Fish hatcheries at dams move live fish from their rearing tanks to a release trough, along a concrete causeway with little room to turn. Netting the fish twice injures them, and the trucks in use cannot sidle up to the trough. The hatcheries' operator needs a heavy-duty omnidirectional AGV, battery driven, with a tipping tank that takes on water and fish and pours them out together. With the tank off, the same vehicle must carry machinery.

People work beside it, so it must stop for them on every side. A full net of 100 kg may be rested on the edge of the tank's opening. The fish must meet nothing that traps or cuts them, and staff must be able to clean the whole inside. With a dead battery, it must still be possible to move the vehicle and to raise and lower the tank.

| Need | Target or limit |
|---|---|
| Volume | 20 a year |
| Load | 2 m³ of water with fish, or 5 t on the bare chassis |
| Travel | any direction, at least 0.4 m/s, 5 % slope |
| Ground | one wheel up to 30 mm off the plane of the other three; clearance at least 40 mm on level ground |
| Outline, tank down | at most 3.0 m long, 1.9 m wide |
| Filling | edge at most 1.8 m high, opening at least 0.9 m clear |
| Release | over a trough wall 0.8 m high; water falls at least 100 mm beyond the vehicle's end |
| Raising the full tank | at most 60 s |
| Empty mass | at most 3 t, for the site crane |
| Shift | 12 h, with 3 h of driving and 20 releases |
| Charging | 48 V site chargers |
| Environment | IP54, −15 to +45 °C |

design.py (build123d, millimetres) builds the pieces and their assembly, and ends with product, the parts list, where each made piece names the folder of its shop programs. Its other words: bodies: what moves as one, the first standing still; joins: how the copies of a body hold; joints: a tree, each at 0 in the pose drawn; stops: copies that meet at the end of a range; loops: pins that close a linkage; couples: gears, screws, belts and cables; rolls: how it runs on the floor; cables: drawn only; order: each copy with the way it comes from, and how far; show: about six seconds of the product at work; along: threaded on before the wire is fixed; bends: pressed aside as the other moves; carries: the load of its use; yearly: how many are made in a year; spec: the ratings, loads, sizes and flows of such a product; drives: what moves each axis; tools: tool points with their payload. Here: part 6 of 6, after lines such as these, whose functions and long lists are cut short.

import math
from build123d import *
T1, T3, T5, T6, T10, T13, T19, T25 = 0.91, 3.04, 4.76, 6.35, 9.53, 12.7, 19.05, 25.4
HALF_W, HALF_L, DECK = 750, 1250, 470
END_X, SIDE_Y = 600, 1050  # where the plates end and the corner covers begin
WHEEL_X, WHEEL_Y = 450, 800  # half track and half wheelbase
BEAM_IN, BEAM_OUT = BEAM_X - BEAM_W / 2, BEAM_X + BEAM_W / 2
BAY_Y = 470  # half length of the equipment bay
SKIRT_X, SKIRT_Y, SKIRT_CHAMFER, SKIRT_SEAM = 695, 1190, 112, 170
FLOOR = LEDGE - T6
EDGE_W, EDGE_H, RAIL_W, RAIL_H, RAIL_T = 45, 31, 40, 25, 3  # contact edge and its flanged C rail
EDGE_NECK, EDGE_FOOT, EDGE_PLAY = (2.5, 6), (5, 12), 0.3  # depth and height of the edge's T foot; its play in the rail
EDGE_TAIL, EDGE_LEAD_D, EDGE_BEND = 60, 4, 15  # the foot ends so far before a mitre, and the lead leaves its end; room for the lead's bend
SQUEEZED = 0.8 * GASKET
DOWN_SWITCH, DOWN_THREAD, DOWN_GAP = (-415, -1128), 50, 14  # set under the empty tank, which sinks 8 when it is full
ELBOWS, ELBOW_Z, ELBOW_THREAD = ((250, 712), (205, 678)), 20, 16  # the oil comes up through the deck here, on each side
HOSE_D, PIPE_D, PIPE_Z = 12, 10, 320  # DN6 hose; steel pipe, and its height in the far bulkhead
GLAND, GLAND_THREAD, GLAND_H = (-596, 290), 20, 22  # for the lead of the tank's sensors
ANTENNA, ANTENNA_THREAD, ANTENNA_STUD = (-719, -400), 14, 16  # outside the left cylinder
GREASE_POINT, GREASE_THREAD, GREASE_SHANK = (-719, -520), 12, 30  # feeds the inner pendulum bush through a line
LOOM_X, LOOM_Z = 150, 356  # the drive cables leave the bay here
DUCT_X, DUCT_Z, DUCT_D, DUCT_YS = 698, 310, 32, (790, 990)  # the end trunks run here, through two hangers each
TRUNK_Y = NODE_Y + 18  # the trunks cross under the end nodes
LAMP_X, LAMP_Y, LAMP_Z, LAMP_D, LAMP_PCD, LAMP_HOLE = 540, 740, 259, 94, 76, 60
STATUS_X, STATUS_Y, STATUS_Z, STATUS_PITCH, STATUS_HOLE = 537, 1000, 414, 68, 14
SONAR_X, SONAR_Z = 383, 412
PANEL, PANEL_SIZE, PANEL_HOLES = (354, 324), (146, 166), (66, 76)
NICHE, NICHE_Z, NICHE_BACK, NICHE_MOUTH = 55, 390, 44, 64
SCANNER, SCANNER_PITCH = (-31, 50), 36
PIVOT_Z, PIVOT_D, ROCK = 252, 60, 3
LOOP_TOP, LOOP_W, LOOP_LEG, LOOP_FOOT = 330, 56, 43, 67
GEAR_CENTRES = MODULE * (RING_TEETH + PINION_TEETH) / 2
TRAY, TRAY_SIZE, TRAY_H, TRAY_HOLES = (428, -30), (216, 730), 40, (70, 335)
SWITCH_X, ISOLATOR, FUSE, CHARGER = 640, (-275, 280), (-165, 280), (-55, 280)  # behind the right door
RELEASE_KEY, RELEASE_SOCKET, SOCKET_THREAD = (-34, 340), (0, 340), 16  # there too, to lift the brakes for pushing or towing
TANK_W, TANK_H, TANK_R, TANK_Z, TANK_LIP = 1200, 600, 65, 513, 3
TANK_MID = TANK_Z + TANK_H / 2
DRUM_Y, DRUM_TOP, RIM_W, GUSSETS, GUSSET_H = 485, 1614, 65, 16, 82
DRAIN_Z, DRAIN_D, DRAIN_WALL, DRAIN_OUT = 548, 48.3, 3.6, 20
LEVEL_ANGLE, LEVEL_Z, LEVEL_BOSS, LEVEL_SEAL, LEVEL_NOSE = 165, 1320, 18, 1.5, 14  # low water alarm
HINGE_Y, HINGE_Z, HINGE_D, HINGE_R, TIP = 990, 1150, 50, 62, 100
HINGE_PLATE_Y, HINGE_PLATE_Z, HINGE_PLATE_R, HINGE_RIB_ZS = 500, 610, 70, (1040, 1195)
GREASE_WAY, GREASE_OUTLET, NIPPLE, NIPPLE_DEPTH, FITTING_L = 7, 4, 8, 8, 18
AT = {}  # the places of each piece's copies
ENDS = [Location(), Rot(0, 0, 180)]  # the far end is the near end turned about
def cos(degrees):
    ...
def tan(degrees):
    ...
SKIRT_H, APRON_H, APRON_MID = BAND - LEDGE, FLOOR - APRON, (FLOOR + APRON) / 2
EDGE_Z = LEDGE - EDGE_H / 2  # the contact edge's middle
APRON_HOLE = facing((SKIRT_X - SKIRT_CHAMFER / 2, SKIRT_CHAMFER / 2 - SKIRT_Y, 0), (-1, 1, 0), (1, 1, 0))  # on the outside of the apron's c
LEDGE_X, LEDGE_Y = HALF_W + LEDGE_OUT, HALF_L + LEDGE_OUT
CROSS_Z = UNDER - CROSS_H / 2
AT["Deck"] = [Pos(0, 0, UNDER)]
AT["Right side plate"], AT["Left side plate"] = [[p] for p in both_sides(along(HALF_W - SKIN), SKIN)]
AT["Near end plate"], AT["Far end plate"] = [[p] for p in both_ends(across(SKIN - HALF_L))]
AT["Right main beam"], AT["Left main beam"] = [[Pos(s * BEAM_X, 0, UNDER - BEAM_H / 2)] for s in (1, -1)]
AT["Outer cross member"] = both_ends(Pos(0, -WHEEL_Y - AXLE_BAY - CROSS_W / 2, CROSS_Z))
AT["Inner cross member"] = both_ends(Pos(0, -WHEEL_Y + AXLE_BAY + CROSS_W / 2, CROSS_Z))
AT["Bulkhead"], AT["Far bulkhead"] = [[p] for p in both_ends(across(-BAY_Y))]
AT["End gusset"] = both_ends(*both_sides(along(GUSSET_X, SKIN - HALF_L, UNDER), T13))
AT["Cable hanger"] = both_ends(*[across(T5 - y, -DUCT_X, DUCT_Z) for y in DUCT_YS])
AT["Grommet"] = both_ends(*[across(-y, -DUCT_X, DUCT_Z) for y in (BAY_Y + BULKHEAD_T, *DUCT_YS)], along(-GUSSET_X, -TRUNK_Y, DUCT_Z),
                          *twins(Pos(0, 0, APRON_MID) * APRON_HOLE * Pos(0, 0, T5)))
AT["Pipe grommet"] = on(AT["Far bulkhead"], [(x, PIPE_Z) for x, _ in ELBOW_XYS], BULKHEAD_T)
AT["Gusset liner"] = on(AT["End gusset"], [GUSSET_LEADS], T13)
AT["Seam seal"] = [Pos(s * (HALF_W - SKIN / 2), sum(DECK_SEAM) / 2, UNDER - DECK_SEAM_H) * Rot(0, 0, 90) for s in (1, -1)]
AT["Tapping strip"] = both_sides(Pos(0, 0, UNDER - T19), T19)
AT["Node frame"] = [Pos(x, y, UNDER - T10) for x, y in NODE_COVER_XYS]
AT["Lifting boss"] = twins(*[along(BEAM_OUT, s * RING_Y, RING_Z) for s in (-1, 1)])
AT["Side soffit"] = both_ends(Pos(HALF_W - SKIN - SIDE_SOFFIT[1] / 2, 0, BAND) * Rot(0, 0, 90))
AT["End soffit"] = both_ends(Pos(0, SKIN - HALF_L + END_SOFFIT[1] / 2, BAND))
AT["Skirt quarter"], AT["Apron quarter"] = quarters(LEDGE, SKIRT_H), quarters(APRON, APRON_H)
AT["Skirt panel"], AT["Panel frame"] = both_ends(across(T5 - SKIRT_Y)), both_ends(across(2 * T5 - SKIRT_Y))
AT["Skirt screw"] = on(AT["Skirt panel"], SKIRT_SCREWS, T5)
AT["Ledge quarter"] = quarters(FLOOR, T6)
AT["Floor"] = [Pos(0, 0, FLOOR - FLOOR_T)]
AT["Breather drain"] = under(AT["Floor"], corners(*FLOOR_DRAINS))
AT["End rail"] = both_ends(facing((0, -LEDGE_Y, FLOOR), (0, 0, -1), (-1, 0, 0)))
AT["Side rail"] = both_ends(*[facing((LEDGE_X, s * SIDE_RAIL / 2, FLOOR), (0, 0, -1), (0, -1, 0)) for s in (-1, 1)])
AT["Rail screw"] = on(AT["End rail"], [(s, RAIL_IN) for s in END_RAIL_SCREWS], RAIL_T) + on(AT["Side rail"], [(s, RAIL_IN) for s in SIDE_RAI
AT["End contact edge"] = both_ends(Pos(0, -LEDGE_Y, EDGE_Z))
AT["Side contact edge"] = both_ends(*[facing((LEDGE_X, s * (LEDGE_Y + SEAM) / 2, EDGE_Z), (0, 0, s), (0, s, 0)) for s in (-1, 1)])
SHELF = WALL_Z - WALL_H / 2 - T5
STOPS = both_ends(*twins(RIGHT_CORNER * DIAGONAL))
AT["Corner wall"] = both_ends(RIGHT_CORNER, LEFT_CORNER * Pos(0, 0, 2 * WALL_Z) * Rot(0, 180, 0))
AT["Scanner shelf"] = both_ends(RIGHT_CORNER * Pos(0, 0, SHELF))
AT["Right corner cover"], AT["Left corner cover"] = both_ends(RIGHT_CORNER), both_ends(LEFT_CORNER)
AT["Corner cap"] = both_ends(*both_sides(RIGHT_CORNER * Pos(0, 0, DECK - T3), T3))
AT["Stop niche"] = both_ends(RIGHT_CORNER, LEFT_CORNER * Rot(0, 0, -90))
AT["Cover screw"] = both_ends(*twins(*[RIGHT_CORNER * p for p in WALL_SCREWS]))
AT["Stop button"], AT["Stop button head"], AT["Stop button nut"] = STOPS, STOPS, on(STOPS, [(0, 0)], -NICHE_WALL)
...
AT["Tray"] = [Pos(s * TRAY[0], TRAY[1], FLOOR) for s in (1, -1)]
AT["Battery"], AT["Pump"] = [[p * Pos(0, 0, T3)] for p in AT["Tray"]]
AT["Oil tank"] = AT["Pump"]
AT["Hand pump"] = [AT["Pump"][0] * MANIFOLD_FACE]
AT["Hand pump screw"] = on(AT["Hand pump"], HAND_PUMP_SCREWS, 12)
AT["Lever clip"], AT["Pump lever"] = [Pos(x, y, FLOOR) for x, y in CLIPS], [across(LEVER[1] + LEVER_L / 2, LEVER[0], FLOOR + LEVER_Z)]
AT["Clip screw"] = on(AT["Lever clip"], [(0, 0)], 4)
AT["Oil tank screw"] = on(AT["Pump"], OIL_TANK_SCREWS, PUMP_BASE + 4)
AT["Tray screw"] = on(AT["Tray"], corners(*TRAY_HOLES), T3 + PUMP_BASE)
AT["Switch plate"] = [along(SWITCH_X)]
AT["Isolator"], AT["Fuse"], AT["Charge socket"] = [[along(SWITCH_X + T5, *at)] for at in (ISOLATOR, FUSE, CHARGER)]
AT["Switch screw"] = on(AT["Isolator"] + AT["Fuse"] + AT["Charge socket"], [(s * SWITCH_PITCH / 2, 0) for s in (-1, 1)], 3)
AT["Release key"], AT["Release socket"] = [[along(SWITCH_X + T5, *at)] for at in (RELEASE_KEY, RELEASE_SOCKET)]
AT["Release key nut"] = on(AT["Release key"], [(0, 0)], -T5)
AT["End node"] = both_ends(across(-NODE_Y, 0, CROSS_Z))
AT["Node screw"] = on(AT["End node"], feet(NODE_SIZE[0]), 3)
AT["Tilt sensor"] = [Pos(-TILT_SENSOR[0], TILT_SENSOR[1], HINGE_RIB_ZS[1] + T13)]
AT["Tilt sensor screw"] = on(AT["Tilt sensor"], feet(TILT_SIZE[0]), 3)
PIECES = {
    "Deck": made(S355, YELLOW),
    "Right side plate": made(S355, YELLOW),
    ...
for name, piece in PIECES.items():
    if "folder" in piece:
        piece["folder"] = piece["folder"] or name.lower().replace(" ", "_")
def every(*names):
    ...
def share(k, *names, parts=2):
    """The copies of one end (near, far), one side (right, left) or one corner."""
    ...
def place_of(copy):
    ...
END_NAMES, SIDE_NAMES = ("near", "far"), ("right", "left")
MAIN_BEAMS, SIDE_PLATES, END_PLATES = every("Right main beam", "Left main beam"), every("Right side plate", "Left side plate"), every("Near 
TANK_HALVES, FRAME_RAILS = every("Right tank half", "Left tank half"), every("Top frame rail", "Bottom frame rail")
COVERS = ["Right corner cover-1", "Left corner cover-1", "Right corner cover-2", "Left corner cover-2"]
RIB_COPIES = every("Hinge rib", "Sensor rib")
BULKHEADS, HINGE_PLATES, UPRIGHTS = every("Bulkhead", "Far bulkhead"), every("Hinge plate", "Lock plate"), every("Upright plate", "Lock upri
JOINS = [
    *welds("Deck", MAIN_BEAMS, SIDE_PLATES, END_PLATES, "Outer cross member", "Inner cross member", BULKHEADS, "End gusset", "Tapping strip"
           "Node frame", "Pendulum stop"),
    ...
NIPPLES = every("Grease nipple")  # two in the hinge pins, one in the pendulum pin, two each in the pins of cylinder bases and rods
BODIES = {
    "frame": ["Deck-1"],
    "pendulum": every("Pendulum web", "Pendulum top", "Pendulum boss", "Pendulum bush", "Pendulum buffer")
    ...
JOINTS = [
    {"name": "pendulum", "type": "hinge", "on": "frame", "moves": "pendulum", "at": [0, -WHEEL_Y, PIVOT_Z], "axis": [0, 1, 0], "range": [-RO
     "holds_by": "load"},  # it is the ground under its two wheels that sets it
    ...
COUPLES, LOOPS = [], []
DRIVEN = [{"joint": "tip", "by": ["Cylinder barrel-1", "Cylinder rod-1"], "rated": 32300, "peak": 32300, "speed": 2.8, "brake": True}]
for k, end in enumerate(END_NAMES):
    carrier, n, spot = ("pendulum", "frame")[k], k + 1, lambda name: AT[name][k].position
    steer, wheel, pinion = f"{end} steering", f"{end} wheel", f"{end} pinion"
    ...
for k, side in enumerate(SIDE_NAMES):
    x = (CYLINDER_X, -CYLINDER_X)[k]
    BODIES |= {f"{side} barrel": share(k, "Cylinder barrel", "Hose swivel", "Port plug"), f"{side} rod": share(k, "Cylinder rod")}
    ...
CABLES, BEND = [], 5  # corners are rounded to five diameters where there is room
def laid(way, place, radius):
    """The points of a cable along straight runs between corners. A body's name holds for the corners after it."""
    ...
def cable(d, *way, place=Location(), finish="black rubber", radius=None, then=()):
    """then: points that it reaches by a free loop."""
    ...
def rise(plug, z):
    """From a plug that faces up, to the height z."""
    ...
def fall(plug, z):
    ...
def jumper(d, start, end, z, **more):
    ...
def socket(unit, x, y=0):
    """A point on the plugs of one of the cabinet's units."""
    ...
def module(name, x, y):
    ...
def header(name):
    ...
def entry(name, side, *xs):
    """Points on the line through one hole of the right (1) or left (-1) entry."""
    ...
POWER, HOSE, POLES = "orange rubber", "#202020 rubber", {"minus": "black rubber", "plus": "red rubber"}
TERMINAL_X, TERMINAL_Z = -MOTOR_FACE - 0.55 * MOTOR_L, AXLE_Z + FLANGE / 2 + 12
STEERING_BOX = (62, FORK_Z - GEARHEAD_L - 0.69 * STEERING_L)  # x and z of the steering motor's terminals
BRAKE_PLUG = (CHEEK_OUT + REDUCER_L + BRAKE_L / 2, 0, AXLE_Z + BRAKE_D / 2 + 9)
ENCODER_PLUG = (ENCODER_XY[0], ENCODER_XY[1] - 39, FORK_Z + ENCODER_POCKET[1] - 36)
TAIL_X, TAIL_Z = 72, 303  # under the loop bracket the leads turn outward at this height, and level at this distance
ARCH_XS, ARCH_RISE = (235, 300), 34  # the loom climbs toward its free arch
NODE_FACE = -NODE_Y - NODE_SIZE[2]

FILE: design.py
for k, end in enumerate(END_NAMES):
    carrier, steer, turn = ("pendulum", "frame")[k], f"{end} steering", ENDS[k]
    # the loom: out of the cabinet, along between the webs, and in a free arch to the loop bracket; from there down through the base plate and the clamps
    motor = lambda y: [(-135, y, NOTCH_Z), (-180, y, TERMINAL_Z), (TERMINAL_X, y, TERMINAL_Z)]
    box = lambda x, y, to: [(x, y, NOTCH_Z), (x - 30, to, STEERING_BOX[1]), (STEERING_BOX[0], to, STEERING_BOX[1])]
    tails = {"steering": lambda y: box(168, y, GEAR_CENTRES + 8), "steering encoder": lambda y: box(142, y, GEAR_CENTRES - 8),
             "brake": lambda y: [(175, y, NOTCH_Z), *fall(BRAKE_PLUG, NOTCH_Z)],
             "angle encoder": lambda y: [(130, y, NOTCH_Z), (ENCODER_PLUG[0], 80, ENCODER_PLUG[2]), ENCODER_PLUG]}
    for name, (offset, layer, d) in LOOM.items():
        drive, s = STEERING_DRIVE if name in tails and name != "brake" else TRACTION_DRIVE, 1 if name in tails else -1
        x, y, z = LOOM_X + offset, offset - WHEEL_Y, LOOM_Z + layer
        fork = [steer, (layer, offset, LOOP_TOP + 5), (layer, offset, TAIL_Z), (s * TAIL_X, offset, NOTCH_Z), *tails.get(name, motor)(offset)]
        cable(d, *rise(socket(drive, x - drive[0][0], 4 * s), z), (x, -BAY_Y - 60, z), carrier, (x, y, z), (ARCH_XS[0], y, z), (ARCH_XS[1], y, z + ARCH_RISE),
              place=turn, finish=POWER if d > 6 else "black rubber", radius=55 - offset, then=laid(fork, DRIVES[k], 3.2 * d))
    for s, finish in zip((-1, 1), POLES.values()):  # single cores of 10 and 4 mm2
        jumper(8, socket(DISTRIBUTOR, 15 + 5 * s, -22), socket(TRACTION_DRIVE, 5 * s - 80), 326, place=turn, finish=finish)
        jumper(5, socket(DISTRIBUTOR, 34 + 4 * s, -22), socket(STEERING_DRIVE, 4 * s - 60), 322, place=turn, finish=finish)
    jumper(5, socket(STEERING_DRIVE, 65), socket(TRACTION_DRIVE, 85), 310, place=turn)  # CAN
    jumper(5, socket(STEERING_DRIVE, 39), socket(TRACTION_DRIVE, 59), 310, place=turn, finish="yellow rubber")  # safe torque off
    # from the end node through the gussets to each side's fittings, the nearest by the outermost lane
    for s in (1, -1):
        stop = NICHE / 2 + 46 * cos(45)
        leads = [[(SONAR_X, None, SONAR_Z), (SONAR_X, 35 - HALF_L, SONAR_Z)], [(STATUS_X, None, STATUS_Z), (STATUS_X, 14 - HALF_L, STATUS_Z)],
                 [(330, None, CROSS_Z), (LAMP_X, None, LAMP_Z), (LAMP_X, 30 - HALF_L, LAMP_Z)],
                 [(330, None, CROSS_Z), (640, None, NICHE_Z), (HALF_W - stop, stop - HALF_L, NICHE_Z)],
                 [(330, None, CROSS_Z), (640, None, 300), (640, SCANNER[1] - HALF_L, 240), (640, SCANNER[1] - HALF_L, SHELF - 20),
                  (HALF_W + SCANNER[0] - 33, SCANNER[1] - HALF_L, SHELF - 20)],
                 [(BEAM_OUT + 9, None, STATUS_Z), (BEAM_OUT + 9, -STATUS_Y, STATUS_Z), (HALF_W - 14, -STATUS_Y, STATUS_Z)],
                 [(330, None, CROSS_Z), (560, None, LAMP_Z), (692, None, LAMP_Z), (692, -LAMP_Y, LAMP_Z), (HALF_W - 30, -LAMP_Y, LAMP_Z)]]
        for n, lead in enumerate(leads):
            x, lane = 18 + 14 * n, NODE_FACE - 112 + 14 * n
            if s < 0 and n == 4:  # the scanner sits on one side only; at the near end the down switch takes its plug on the other
                lead = [(-DOWN_SWITCH[0], None, z) for z in (CROSS_Z, TANK_Z - DOWN_GAP - 8 - DOWN_THREAD)] * (k == 0)
            if lead:
                cable(5, (s * x, NODE_FACE, CROSS_Z), (s * x, lane, CROSS_Z), *[(s * u, v or lane, w) for u, v, w in lead], place=turn)
    # the contact edges' leads: out of the rails, through the apron's corners, along behind the skirt, and up to the node's lower row of plugs
    foot = EDGE_NECK[0] + EDGE_FOOT[0] / 2
    side_lead = [(LEDGE_X - foot, EDGE_TAIL - LEDGE_Y), (LEDGE_X - foot, RAIL_W - EDGE_BEND - LEDGE_Y), (LEDGE_X - 32, RAIL_W - EDGE_BEND - LEDGE_Y)]
    end_lead = [(LEDGE_X - EDGE_TAIL, foot - LEDGE_Y), (LEDGE_X - EDGE_TAIL + EDGE_BEND, foot - LEDGE_Y), (LEDGE_X - EDGE_TAIL + EDGE_BEND, 30 - LEDGE_Y)]
    for s, lead, lane in ((1, end_lead, -1), (1, side_lead, 1), (-1, side_lead, 1)):
        grommet = [tuple((APRON_HOLE * Pos(2.3 * lane, 0, z)).position)[:2] + (APRON_MID,) for z in (-40, 35)]
        x, y, z = 67 + 7 * lane, 30 + 3 * lane - SKIRT_Y, CROSS_Z - 14
        points = [*[(*p, EDGE_Z) for p in lead], *grommet, (540, y, 150), (x, y, 150), (x, y, z), (x, NODE_FACE, z)]
        cable(EDGE_LEAD_D, *[(s * u, v, w) for u, v, w in points], place=turn, radius=3.3 * EDGE_LEAD_D)
    below = (-TRUNK_Y, CROSS_Z - NODE_SIZE[1] / 2)
    # the trunk, along the frame under a main beam
    cable(10, *rise(module("Terminal block", 16 * k - 12, 12), LOOM_Z - 10), *entry("trunk", 2 * k - 1, (195, -70)[k], 325),
          *[(turn * Pos(*p)).position for p in [(-365, 0, 325), (-500, 0, 322), (-DUCT_X, -50, DUCT_Z), (-DUCT_X, below[0], DUCT_Z), (-80, below[0], DUCT_Z), (-80, *below)]])
# the grease line to the inner end of the pendulum pin
cable(6, (AT["Grease fitting"][0] * Pos(0, 0, FITTING_L)).position, (0, GREASE_POINT[1], PIVOT_Z), (*GREASE_POINT, PIVOT_Z), (*GREASE_POINT, DECK - GREASE_SHANK), finish=HOSE)

# 48 V
PACK = lambda x, y: (TRAY[0] + x, TRAY[1] + y, FLOOR + T3 + BATTERY_SIZE[2] + SOCKET_H)
SWITCH_TOP = lambda at, x, y: (SWITCH_X - 46 + x, at[0] + y, at[1] + 28)
STARTER = lambda x: (x - TRAY[0], TRAY[1] - 215, FLOOR + T3 + 185)
MAIN_Z = LOOM_Z + SIDE_LOOM["plus"][1]
for s, (pole, finish) in zip((-1, 1), POLES.items()):
    lane = SIDE_ENTRY_Y + SIDE_LOOM[pole][0]
    jumper(12, PACK(-13 * s, -180), SWITCH_TOP(ISOLATOR, 11 * s, -14), 385 + 15 * s, finish=finish)
    jumper(12, SWITCH_TOP(ISOLATOR, 11 * s, 14), SWITCH_TOP(FUSE, 11 * s, -14), 352, finish=finish)
    inside = [(216, lane, MAIN_Z), *fall(socket(CONTACTORS[1], 26), MAIN_Z)] if s > 0 else [(120, lane, MAIN_Z), *fall(socket(DISTRIBUTOR, 34, 18), MAIN_Z)]
    cable(12, *rise(SWITCH_TOP(FUSE, 11 * s, 14), MAIN_Z), (SWITCH_TOP(FUSE, 11 * s, 0)[0], lane, MAIN_Z), *inside, finish=finish)
    cable(9, *rise(socket(DISTRIBUTOR, 10 * s - 24, -20), MAIN_Z), *entry(pole, -1, 110, 365 - 10 * s), *fall(STARTER(12 * s), MAIN_Z), finish=finish)
jumper(12, socket(CONTACTORS[1], -26), socket(CONTACTORS[0], 26), 262, finish=POLES["plus"])
jumper(12, socket(CONTACTORS[0], -26), socket(DISTRIBUTOR, 14, 18), 262, finish=POLES["plus"])
jumper(10, SWITCH_TOP(CHARGER, 0, 0), PACK(0, -110), 342, finish=POWER)
# 24 V and signals
cable(6, *rise(SWITCH_TOP(FUSE, -28, 14), MAIN_Z), (SWITCH_TOP(FUSE, -28, 0)[0], *entry("third", 1, 0)[0][1:]), *entry("third", 1, 230),
      (200, -70, 388), (-160, -100, 388), *fall(module("Converter", 8, 14), 388))
jumper(5, module("Converter", -8, -12), module("Terminal block", -18, -12), 268)
jumper(5, module("Terminal block", 2, -14), module("Safety relay", -14, -14), 272)  # supply and both stop channels
jumper(4, module("Terminal block", 18, -7), module("Controller", -28, -7), 300)
jumper(4, module("Terminal block", -8, -7), module("Radio receiver", 8, -7), 315)
jumper(4, module("Radio receiver", -8, 2), module("Controller", 20, 2), 232)
jumper(4, module("Radio receiver", -8, -14), module("Safety relay", 12, -14), 272)  # radio stop
jumper(4, module("Radio receiver", 6, -18), module("Safety relay", 2, -18), 284)  # back-off
# brake release: from the socket to the key, from there to the terminal block, and on to both traction drives
KEY_BACK, FOURTH = SWITCH_X + T5 - KEY_DEPTH, entry("fourth", 1, 0)[0][1:]
cable(4, (SWITCH_X + T5 - SOCKET_DEPTH, *RELEASE_SOCKET), (KEY_BACK + 5, *RELEASE_SOCKET), (KEY_BACK + 5, RELEASE_KEY[0] + 7.5, RELEASE_KEY[1]))
cable(5, (KEY_BACK, *RELEASE_KEY), (548, *RELEASE_KEY), (548, *FOURTH), *entry("fourth", 1, 150), (60, FOURTH[0], 336), (-150, -110, 336), *fall(module("Terminal block", 20, 16), 336))
cable(4, *rise(module("Terminal block", 10, -18), 312), (-130, -275, 312), (85, -275, 312), *fall(socket(TRACTION_DRIVE, -1), 312))
cable(4, *rise(module("Terminal block", -21, 4), 316), (-222, -130, 316), (-222, 40, 316), (-110, 120, 316), (-110, 200, 316), *fall((ENDS[1] * Pos(*socket(TRACTION_DRIVE, -1))).position, 316))
jumper(4, module("Safety relay", 14, 0), module("Controller", -14, 0), 272)
for n, contactor in enumerate(CONTACTORS):  # coil and mirror contact
    cable(4, *rise(module("Safety relay", 7 + 8 * n, 16), 280), (-80 + 8 * n, 125 - 8 * n, 280), *fall(socket(contactor, -12, -20), 280), finish="yellow rubber")
cable(5, *rise(module("Safety relay", 14, 8), 305), (-40, -118, 305), (160, -118, 305), *fall(socket(STEERING_DRIVE, 31), 305), finish="yellow rubber")
cable(5, *rise(module("Safety relay", -3, 16), 305), (-181, 90, 305), *fall((ENDS[1] * Pos(*socket(STEERING_DRIVE, 31))).position, 305), finish="yellow rubber")
jumper(5, module("Safety relay", -14, 16), header("supply"), 272)
cable(5, *rise(module("Controller", 32, 16), 258), (0, -105, 258), (202, -105, 312), *fall(socket(STEERING_DRIVE, 52), 312))
cable(5, *rise(module("Controller", -30, 16), 245), (-202, 90, 292), (-202, 120, 312), *fall((ENDS[1] * Pos(*socket(STEERING_DRIVE, 52))).position, 312))
jumper(5, module("Controller", -18, 16), header("bus"), 235)
cable(6, *rise(module("Controller", -6, 16), 292), (-68, 65, 292), *entry("second", 1, 80, 330), (600, 80, 290), (660, PANEL[0], 290), (HALF_W - 34, PANEL[0], 290))
cable(6, *rise(module("Controller", 6, 16), 292), (-56, 44, 292), (50, 44, 292), *entry("first", 1, 130, 305), (330, -20, 335), *fall(PACK(0, -55), 335))
VALVES = lambda x, y: (x - TRAY[0], TRAY[1] + y, FLOOR + T3 + VALVE_TOP)
cable(6, *rise(header("valves"), 180), (-240, -65, 240), *entry("second", -1, 240, 352), (-352, -65, FLOOR + T3 + 202))
cable(5, *rise(Vector(header("valves")) + (5.5, 0, 0), 190), (-215, -57, 260), *entry("fourth", -1, 215, 335), (-390, -120, 346), *fall(Vector(STARTER(0)) + (0, 24, 0), 346))
cable(5, (*ANTENNA, DECK - ANTENNA_STUD), (*ANTENNA, 335), (-600, ANTENNA[1], 335), (-540, -330, 410), (-360, -32, 410), *entry("third", -1, 310, 190),
      (-140, -32, 328), (-40, -90, 328), *fall(module("Radio receiver", 6, 14), 328))
# tilt sensor and level switch: through the gland, along the deck, up the left upright, and across at the hinge's axis
SENSOR_Z, TILT_XY, ON_COVER = HINGE_RIB_ZS[1] + T13 + TILT_SIZE[2] / 2, (-TILT_SENSOR[0], TILT_SENSOR[1]), DECK + SQUEEZED + T5 + 3.5
cable(6, *rise(header("sensors"), 200), (-232, 0, 230), *entry("first", -1, 232, 312), (-312, 30, 320), (-312, GLAND[1], 320), (*GLAND, 320), (*GLAND, DECK + 53),
      (GLAND[0], GLAND[1] + 55, DECK + 53), (GLAND[0], GLAND[1] + 110, DECK + 3.5), (GLAND[0], 560, DECK + 3.5), (-604, 610, ON_COVER), (-604, HINGE_Y + 35, ON_COVER),
      (-604, HINGE_Y + 35, 1000), "tank", (-535, HINGE_Y + 15, HINGE_Z), (-535, HINGE_Y + 30, SENSOR_Z), (TILT_XY[0], HINGE_Y + 30, SENSOR_Z),
      (TILT_XY[0], TILT_XY[1] + TILT_SIZE[1] / 2, SENSOR_Z))
cable(5, "tank", *rise((*TILT_XY, SENSOR_Z + TILT_SIZE[2] / 2), LEVEL_Z), *[(AT["Level switch"][0] * Pos(0, 0, z)).position for z in (40, 10)])

# Steel pipes run from the valve block to the elbows in the deck. From each a hose lies free above the deck in an S, to a swivel on the barrel.
# The elbow is so placed that its distance from the swivel changes by only 5 % as the barrel swings
for k, side in enumerate(SIDE_NAMES):
    for n in (0, 1):
        elbow, swivel = AT["Deck elbow"][2 * k + n], AT["Hose swivel"][2 * k + n]
        (x, y, _), high = elbow.position, (k + n) % 2
        z, lane, crossing = 350 + 25 * high, -340 - 30 * k, 350 + 50 * k + 25 * high
        cable(PIPE_D, *rise(VALVES(22 - 44 * k, -13 - 44 * high), z), (lane, 60 + 20 * k, z), (lane, crossing, z), *[(-250, crossing, PIPE_Z)] * (k == 0), (x, crossing, PIPE_Z),
              (x, BAY_Y + 40, PIPE_Z), (x, BAY_Y + 95, 355), *fall((x, y, DECK - ELBOW_SHANK), 355), finish="zinc steel", radius=3 * PIPE_D)
        ends = ("frame", elbow * Pos(ELBOW_OUT, 0, ELBOW_Z)), (f"{side} barrel", swivel * Pos(0, 0, SWIVEL_L))
        CABLES.append({"d": HOSE_D, "finish": HOSE, "through": [[body, [round(v, 2) for v in nut.position], [1 - 2 * k, 0, 0]] for body, nut in ends]})

X, Y, Z = Vector(1, 0, 0), Vector(0, 1, 0), Vector(0, 0, 1)


def put(copies, way=None, travel=60):
    """One step; without a way, the copies come along their own z."""
    copies = every(copies) if isinstance(copies, str) and copies in AT else [copies] if isinstance(copies, str) else copies
    return [{"put": copies, "from": [round(v, 6) for v in (Plane(place_of(copies[0])).z_dir if way is None else way)], "travel": travel}]


def each(copies, way=None, travel=60):
    return [step for copy in (every(copies) if isinstance(copies, str) else copies) for step in put([copy], way, travel)]


def fit(copies, travel=70, back=False):
    """Screws and fittings along their own z: those that point the same way in one step."""
    ways = {}
    for copy in every(copies) if isinstance(copies, str) else copies:
        ways.setdefault(tuple(round(v * (-1 if back else 1), 6) for v in Plane(place_of(copy)).z_dir), []).append(copy)
    return [{"put": group, "from": list(way), "travel": travel} for way, group in ways.items()]


def steered(copies, *moves):
    """One step, in several straight moves from the copies' place outward."""
    return [{"put": copies, "path": [list(move) for move in moves]}]


def units(*names, travel=70):
    """Bought units that are drawn in several pieces, one unit a step."""
    return [step for group in zip(*map(every, names)) for step in put(list(group), None, travel)]


def group(name, first, *steps):
    return [{"group": name, "steps": [{"put": first}, *(step for part in steps for step in part)]}]


def outward(copies, travel=80):
    """Pieces on the two flanks, each from its own side."""
    return [step for k, copy in enumerate(every(copies) if isinstance(copies, str) else copies) for step in put([copy], X if k % 2 == 0 else -X, travel)]


def drive_unit(k):
    s, end, mine = (X, -X)[k], END_NAMES[k], lambda *names: share(k, *names)
    seals, cones, cups, rings = [mine(name) for name in ("Shaft seal", "Bearing cone", "Bearing cup", "Seal ring")]
    return group(
        f"{end} drive unit", mine("Axle"), put(mine("Wheel key")), put(mine("Drive wheel", "Drive tread"), s, 180),
        *[put([ring], way, 80) + put([cone], way) for ring, cone, way in zip(rings, cones, (-s, s))],
        group(f"{end} motor cheek", mine("Motor cheek"), put(seals[:1], s)), put([f"@{end} motor cheek"], -s, 80),
        group(f"{end} cheek", mine("Cheek"), put(cups[1:], -s), put(seals[1:], -s)), put([f"@{end} cheek"], s, 80),
        put(mine("Dowel"), Z), put(mine("Base plate"), Z), fit(mine("Cheek screw")),
        put(cups[:1], -s), put(mine("Shim ring"), -s), put(mine("Bearing cover"), -s), fit(mine("Bearing cover screw"), 30),  # the preload is set here
        put(mine("Reducer housing", "Reducer carrier", "Reducer sun"), s, 200), fit(mine("Flange screw"), 30), put(mine("Reducer hub", "Spider"), -s, 120),
        group(f"{end} motor", mine("Traction stator", "Traction rotor"), put(mine("Motor hub"), s), fit(mine("Hub screw"), 15)),
        put([f"@{end} motor"], -s, 80), fit(mine("Motor screw"), 50),
        put(mine("Brake body", "Brake disc"), s), fit(mine("Brake screw")),
        put(mine("Gearhead housing", "Gearhead output", "Gearhead input"), -Z, 80), fit(mine("Gearhead screw")),
        put(mine("Steering stator", "Steering rotor"), -Z), fit(mine("Steering motor screw"), 30),
        put(mine("Encoder body", "Encoder shaft"), -Z, 70), fit(mine("Encoder screw")), put(mine("Pinion key"), None, 8),
        put(mine("Pinion"), Z), put(mine("Pinion washer"), Z), fit(mine("Pinion screw")),
        group(f"{end} ring", mine("Slewing ring gear", "Slewing ring inner"), fit(mine("Steering stop"))), put([f"@{end} ring"], Z), fit(mine("Inner ring screw")),
        put(mine("Encoder gear"), Z), fit(mine("Set screw"), 15), put(mine("Gear guard"), Z), fit(mine("Guard screw")),
        put(mine("Loop bracket"), Z), fit(mine("Loop bracket screw")), put(mine("Loop entry"), Z),
        fit(mine("Motor cable clamp", "Steering cable clamp"), 40), fit(mine("Clamp screw"), 40))


def running_gear(k):
    return [*fit(share(k, "Web liner"), 30), *put(share(k, "Ring pad"), -Z), *fit(share(k, "Pad screw")), *drive_unit(k), *put([f"@{END_NAMES[k]} drive unit"], -Z, 450), *fit(share(k, "Ring bolt")),
            *put(share(k, "Caster plate", "Caster fork", "Caster wheel", "Caster tread"), -Z, 300), *[step for name, drop in (("Caster washer", 20), ("Caster bolt", 40)) for s in (0, 1)  # up beside the axle's nuts, then inward
              for step in steered(share(k, name)[2 * s:2 * s + 2], Z * -drop, (-X, X)[(k + s) % 2] * 30, Z * -300)]]


def pinned(pin, travel):
    slide = [step for copy in every(f"{pin} keeper") for step in put([copy], -Plane(place_of(copy)).y_dir, 20)]
    return [*fit(pin, travel), *slide, *fit(f"{pin} screw", 30)]


ORDER = [
    # the frame is welded on its deck, upside down
    {"put": ["Deck-1"]}, *put(BULKHEADS, -Z), *put(MAIN_BEAMS, Y, 2 * SIDE_Y + 100), *put(every("Tapping strip", "Node frame"), -Z), *fit("Lifting boss"),
    *put(every("Outer cross member", "Inner cross member"), -Z, 120), *put(every("Outer hanger", "Inner hanger", "Pendulum stop"), -Z, 120),
    *put("Carrier web", -Z, 140), *put("Caster pad-2", -Z), *put("End gusset", -Z, 120), *put("Cable hanger", -Z),
    *[step for k, side in enumerate(SIDE_NAMES) for step in group(f"{side} side", [SIDE_PLATES[k]], put(share(k, "Door frame"), (-X, X)[k])) + put([f"@{side} side"], (X, -X)[k])],
    *fit(END_PLATES), *put("Corner wall", -Z, 280), *put("Scanner shelf", -Z), *put(every("Side soffit", "End soffit"), -Z),
    *each("Skirt quarter", -Z, 120), *put("Panel frame", -Z, 120),
    *each("Ledge quarter", -Z), *each("Apron quarter", -Z), *put("Switch plate", -Z, 280), *put("Floor", -Z), *put("Coaming", Z),
    *[step for copy in every("Grommet", "Pipe grommet", "Bulkhead entry") for step in steered([copy], Plane(place_of(copy)).z_dir * 20, Z * -400)], *fit("Gusset liner", 30),
    *outward("Seam seal"), *fit("Breather drain"), *put("Deck elbow", Z), *put("Elbow nut", -Z), *fit(every("Gland", "Antenna", "Grease point")),
    *put("Down switch", Z), *put("Down switch nut-1", Z), *put("Down switch nut-2", -Z),
    # running gear, with the frame on stands
    *group("pendulum", ["Pendulum top-1"], put("Pendulum web", -Z), fit("Pendulum boss", 90), put("Caster pad-1", -Z)),
    *group("near axle", ["@pendulum"], fit("Pendulum bush"), fit("Pendulum buffer"), running_gear(0)), *put(["@near axle"], -Z, 460), *pinned("Pendulum pin", 640),
    *[step for copy in (NIPPLES[2], "Grease fitting-1") for step in steered([copy], Plane(place_of(copy)).z_dir * 10, Z * -300)], *running_gear(1),
    *each("End node", None, 30), *fit("Node screw", 20),
    # the bay, through the hatch
    *put(every("Isolator", "Fuse", "Charge socket"), X, 220), *fit("Switch screw"),
    *put(every("Release key", "Release socket"), X, 220), *put("Release key nut", -X), *outward("Door seal"),
    *[step for k, side in enumerate(SIDE_NAMES) for way in [(X, -X)[k]] for step in
      group(f"{side} door", share(k, "Door"), put(share(k, "Lock body", "Lock knob"), way), put(share(k, "Lock nut"), -way)) + put([f"@{side} door"], way)
      + steered(share(k, "Lock cam"), way * -30, Y * -60, way * -370, Z * 300)],
    *units("Fixed leaf", "Door leaf"), *fit(every("Fixed leaf screw", "Door leaf screw")),
    *[step for name in ("Lever clip", "Clip screw", "Pump lever") for step in steered(every(name), Z * 60, X * 200, Z * 400)],
    *group("power unit", every("Pump", "Oil tank"), fit("Oil tank screw"), put("Hand pump"), fit("Hand pump screw", 110)),
    *put("Tray", Z, 420), *put("Battery", Z, 420), *steered(["@power unit"], Z * 45, X * 110, Z * 400), *fit("Tray screw"), *put("Rubber mount", Z),
    *group("cabinet", ["Cabinet-1"], put("Cabinet end", Z, 300), put("Lid nut", -Z, 20)), *put(["@cabinet"], Z, 420),
    *group("wired plate", ["Mounting plate-1"], put("Standoff", Z), put("Board", Z), fit("Board screw"),
           put(every("Traction drive", "Steering drive", "Distributor", "Contactor", "DIN rail"), Z), fit(every("Unit screw", "DIN rail screw")), put(every(*DIN), Z)),
    *put(["@wired plate"], Z, 420), *fit("Mount screw"), *fit(every("End entry", "Side entry"), 15),
    *put("Lid gasket", Z, 90), *put("Lid spacer", Z, 90), *put("Cabinet lid", Z, 90), *fit("Lid screw"),
    # fittings and covers
    *units("Lamp", "Lamp lens"), *units("Status lamp", "Status lens"), *put("Operator panel"), *fit("Lamp screw"), *fit("Sonar"),
    *put("Access plug"), *put("Rating plate"), *fit("Rating plate screw"),
    *units("Lifting swivel", "Lifting link"), *put("Scanner-1", X - Y, 200), *put("Scanner-2", Y - X, 200), *fit("Scanner screw"),
    *[step for k, cover in enumerate(COVERS) for way in [Plane(STOPS[k]).z_dir] for mine in [lambda *names: share(k, *names, parts=4)]
      for step in group(cover, [cover], put(mine("Corner cap"), Z), put(mine("Stop niche"), -way), put(mine("Stop button", "Stop button head"), way), put(mine("Stop button nut"), -way))
      + put([f"@{cover}"], way, 150)], *fit("Cover screw"),
    *fit("Skirt panel"), *fit("Skirt screw"),
    *[step for rail, edge in zip(every("End rail", "Side rail"), every("End contact edge", "Side contact edge"))
      for step in group(rail, [rail], put([edge], Plane(place_of(edge)).x_dir, 2 * LEDGE_X + 100)) + put([f"@{rail}"], -Z)], *fit("Rail screw", 20),
    *put(every("Hatch gasket", "Drive cover gasket"), Z), *put("Hatch spacer", Z), *put(every("Hatch", "Drive cover", "Node cover"), Z),
    *fit(every("Hatch screw", "Hatch eye screw", "Drive cover screw", "Node cover screw", "Tank rest")),
    # uprights, tank and cylinders
    *[step for k, side in enumerate(SIDE_NAMES) for way in [(X, -X)[k]] for step in
      group(f"{side} upright", share(k, "Upright foot"), put(UPRIGHTS[k], Z), put(share(k, "Upright flange"), Z - Y), put(share(k, "Upright doubler"), way),
            put(share(k, "Inner foot lug", "Outer foot lug"), -Y)) + put([f"@{side} upright"], Z) + steered(share(k, "Foot bolt"), Z * 45, way * 200)],
    *group("tank", ["Right tank half-1"], put("End wall", -X, 620), put("Left tank half", -X, 620), put(every("Floor rib", "Roof rib", "Stringer"), Y, 1750), put("Air flange", Z),
           each(FRAME_RAILS, -Y), put("Frame post", -Y), put("End rib", -Y),
           put("Drain pipe", -Y, 80), put("Drain flange", -Y), put("Drum floor", Y), put("Corner filler", Y),
           put("Drum", Y + Z * 0.05, 1300), put("Rim", Z), [step for copy in every("Rim gusset") for step in put([copy], Plane(place_of(copy)).x_dir, 400)],
           put("Level boss"), outward(RIB_COPIES), outward(HINGE_PLATES), put("Lock quadrant", Z), outward("Bracket pad"), outward("Bracket wall"),
           outward("Bracket lug"), outward("Bracket gusset"), outward("Bracket cheek")),
    *group("fitted tank", ["@tank"],
           *[group(f"{side} boss", share(k, "Hinge boss"), put(share(k, "Hinge race", "Hinge ball"))) + steered([f"@{side} boss"], (-X, X)[k] * 23, Y * 200) for k, side in enumerate(SIDE_NAMES)],
           fit("Boss screw", 40), put("Air gasket"), put("Air valve"), fit("Air valve screw"),            group("drain closure", ["Drain cover-1"], put("Drain gasket", Y), put("Drain plug", Y, 90), fit(every("Drain screw")[4:])),
           put(["@drain closure"], -Y, 100), fit(every("Drain screw")[:4]),
           units("Level seal ring", "Level seal lip"), put("Level switch", None, 100), put("Tilt sensor"), fit("Tilt sensor screw")),
    *put(["@fitted tank"], Z, 1000), *put("Hinge shim", Y, 150), *pinned("Hinge pin", 110), *units("Bolt body", "Bolt"),
    *[step for copy in NIPPLES[:2] for step in steered([copy], Plane(place_of(copy)).z_dir * 10, Y * 300)],
    *[step for k in (0, 1) for step in steered(share(k, "Cylinder barrel", "Cylinder rod"), (Z + Y * tan(24)) * 110, (X, -X)[k] * 200)],
    *pinned("Base pin", 110), *pinned("Rod pin", 110), *fit(NIPPLES[3:] + every("Port plug")),
    *[step for copy in every("Hose swivel") for way in [Plane(place_of(copy)).z_dir] for step in steered([copy], way * 14, Y * -90, way * -250)],
    *put(BODIES["remote"], Z),
]

product = {
    "name": "Omnidirectional 5 t carrier with a 2 m3 tipping tank",
    "yearly": 20,
    "pieces": PIECES,
    "bodies": BODIES,
    "joins": JOINS,
    "joints": JOINTS,
    "loops": LOOPS,
    "couples": COUPLES,
    "drives": DRIVEN,
    "stops": [{"joint": "pendulum", "at": -ROCK, "between": ["Pendulum web-1", "Pendulum stop-1"]}, {"joint": "pendulum", "at": ROCK, "between": ["Pendulum web-1", "Pendulum stop-2"]},
              {"joint": "tip", "at": 0, "between": ["Right tank half-1", "Tank rest-2"]}],  # the steering's hard stops lie some 15 degrees beyond its range
    "bends": [[buffer, "Deck-1"] for buffer in every("Pendulum buffer")],
    "rolls": {"along": [0, 1, 0], "wheels": [[f"{end} {wheel}", f"{tread}-{k + 1}"] for k, end in enumerate(END_NAMES)
                                           for wheel, tread in (("wheel", "Drive tread"), ("caster wheel", "Caster tread"))]},
    "tools": [{"on": "Right tank half-1", "at": [0, -100, TANK_MID + 150], "payload_kg": 2000}],
    "carries": [{"on": ["Right tank half-1", "Left tank half-1", "Drum floor-1"], "newtons": 19600}],
    "cables": CABLES,
    "order": ORDER,
    "show": [{"move": {"roll": 700}, "seconds": 1.5},
             {"move": {"near steering": 90, "far steering": 90, "near caster": 90, "far caster": 90}, "seconds": 0.8},
             {"move": {"near steering": 0, "far steering": 0, "near caster": 0, "far caster": 0}, "seconds": 0.8},
             {"move": {"tip": TIP}, "seconds": 2}, {"move": {"tip": 0}, "seconds": 1.5}],
    "spec": {"size": [2 * (LEDGE_Y + EDGE_W), None, DRUM_TOP + T6], "grams": 2700000, "volts": 48, "ip": 54, "run_hours": 12,
             "loads": [{"on": beam, "newtons": 24500, "way": [0, 0, -1]} for beam in MAIN_BEAMS],
             "flows": [{"of": "water", "bar": 0.1, "in": [0, DRUM_Y, DRUM_TOP - 50], "out": [0, IN_NEAR + 30, DRAIN_Z], "bore": 40}]},
}
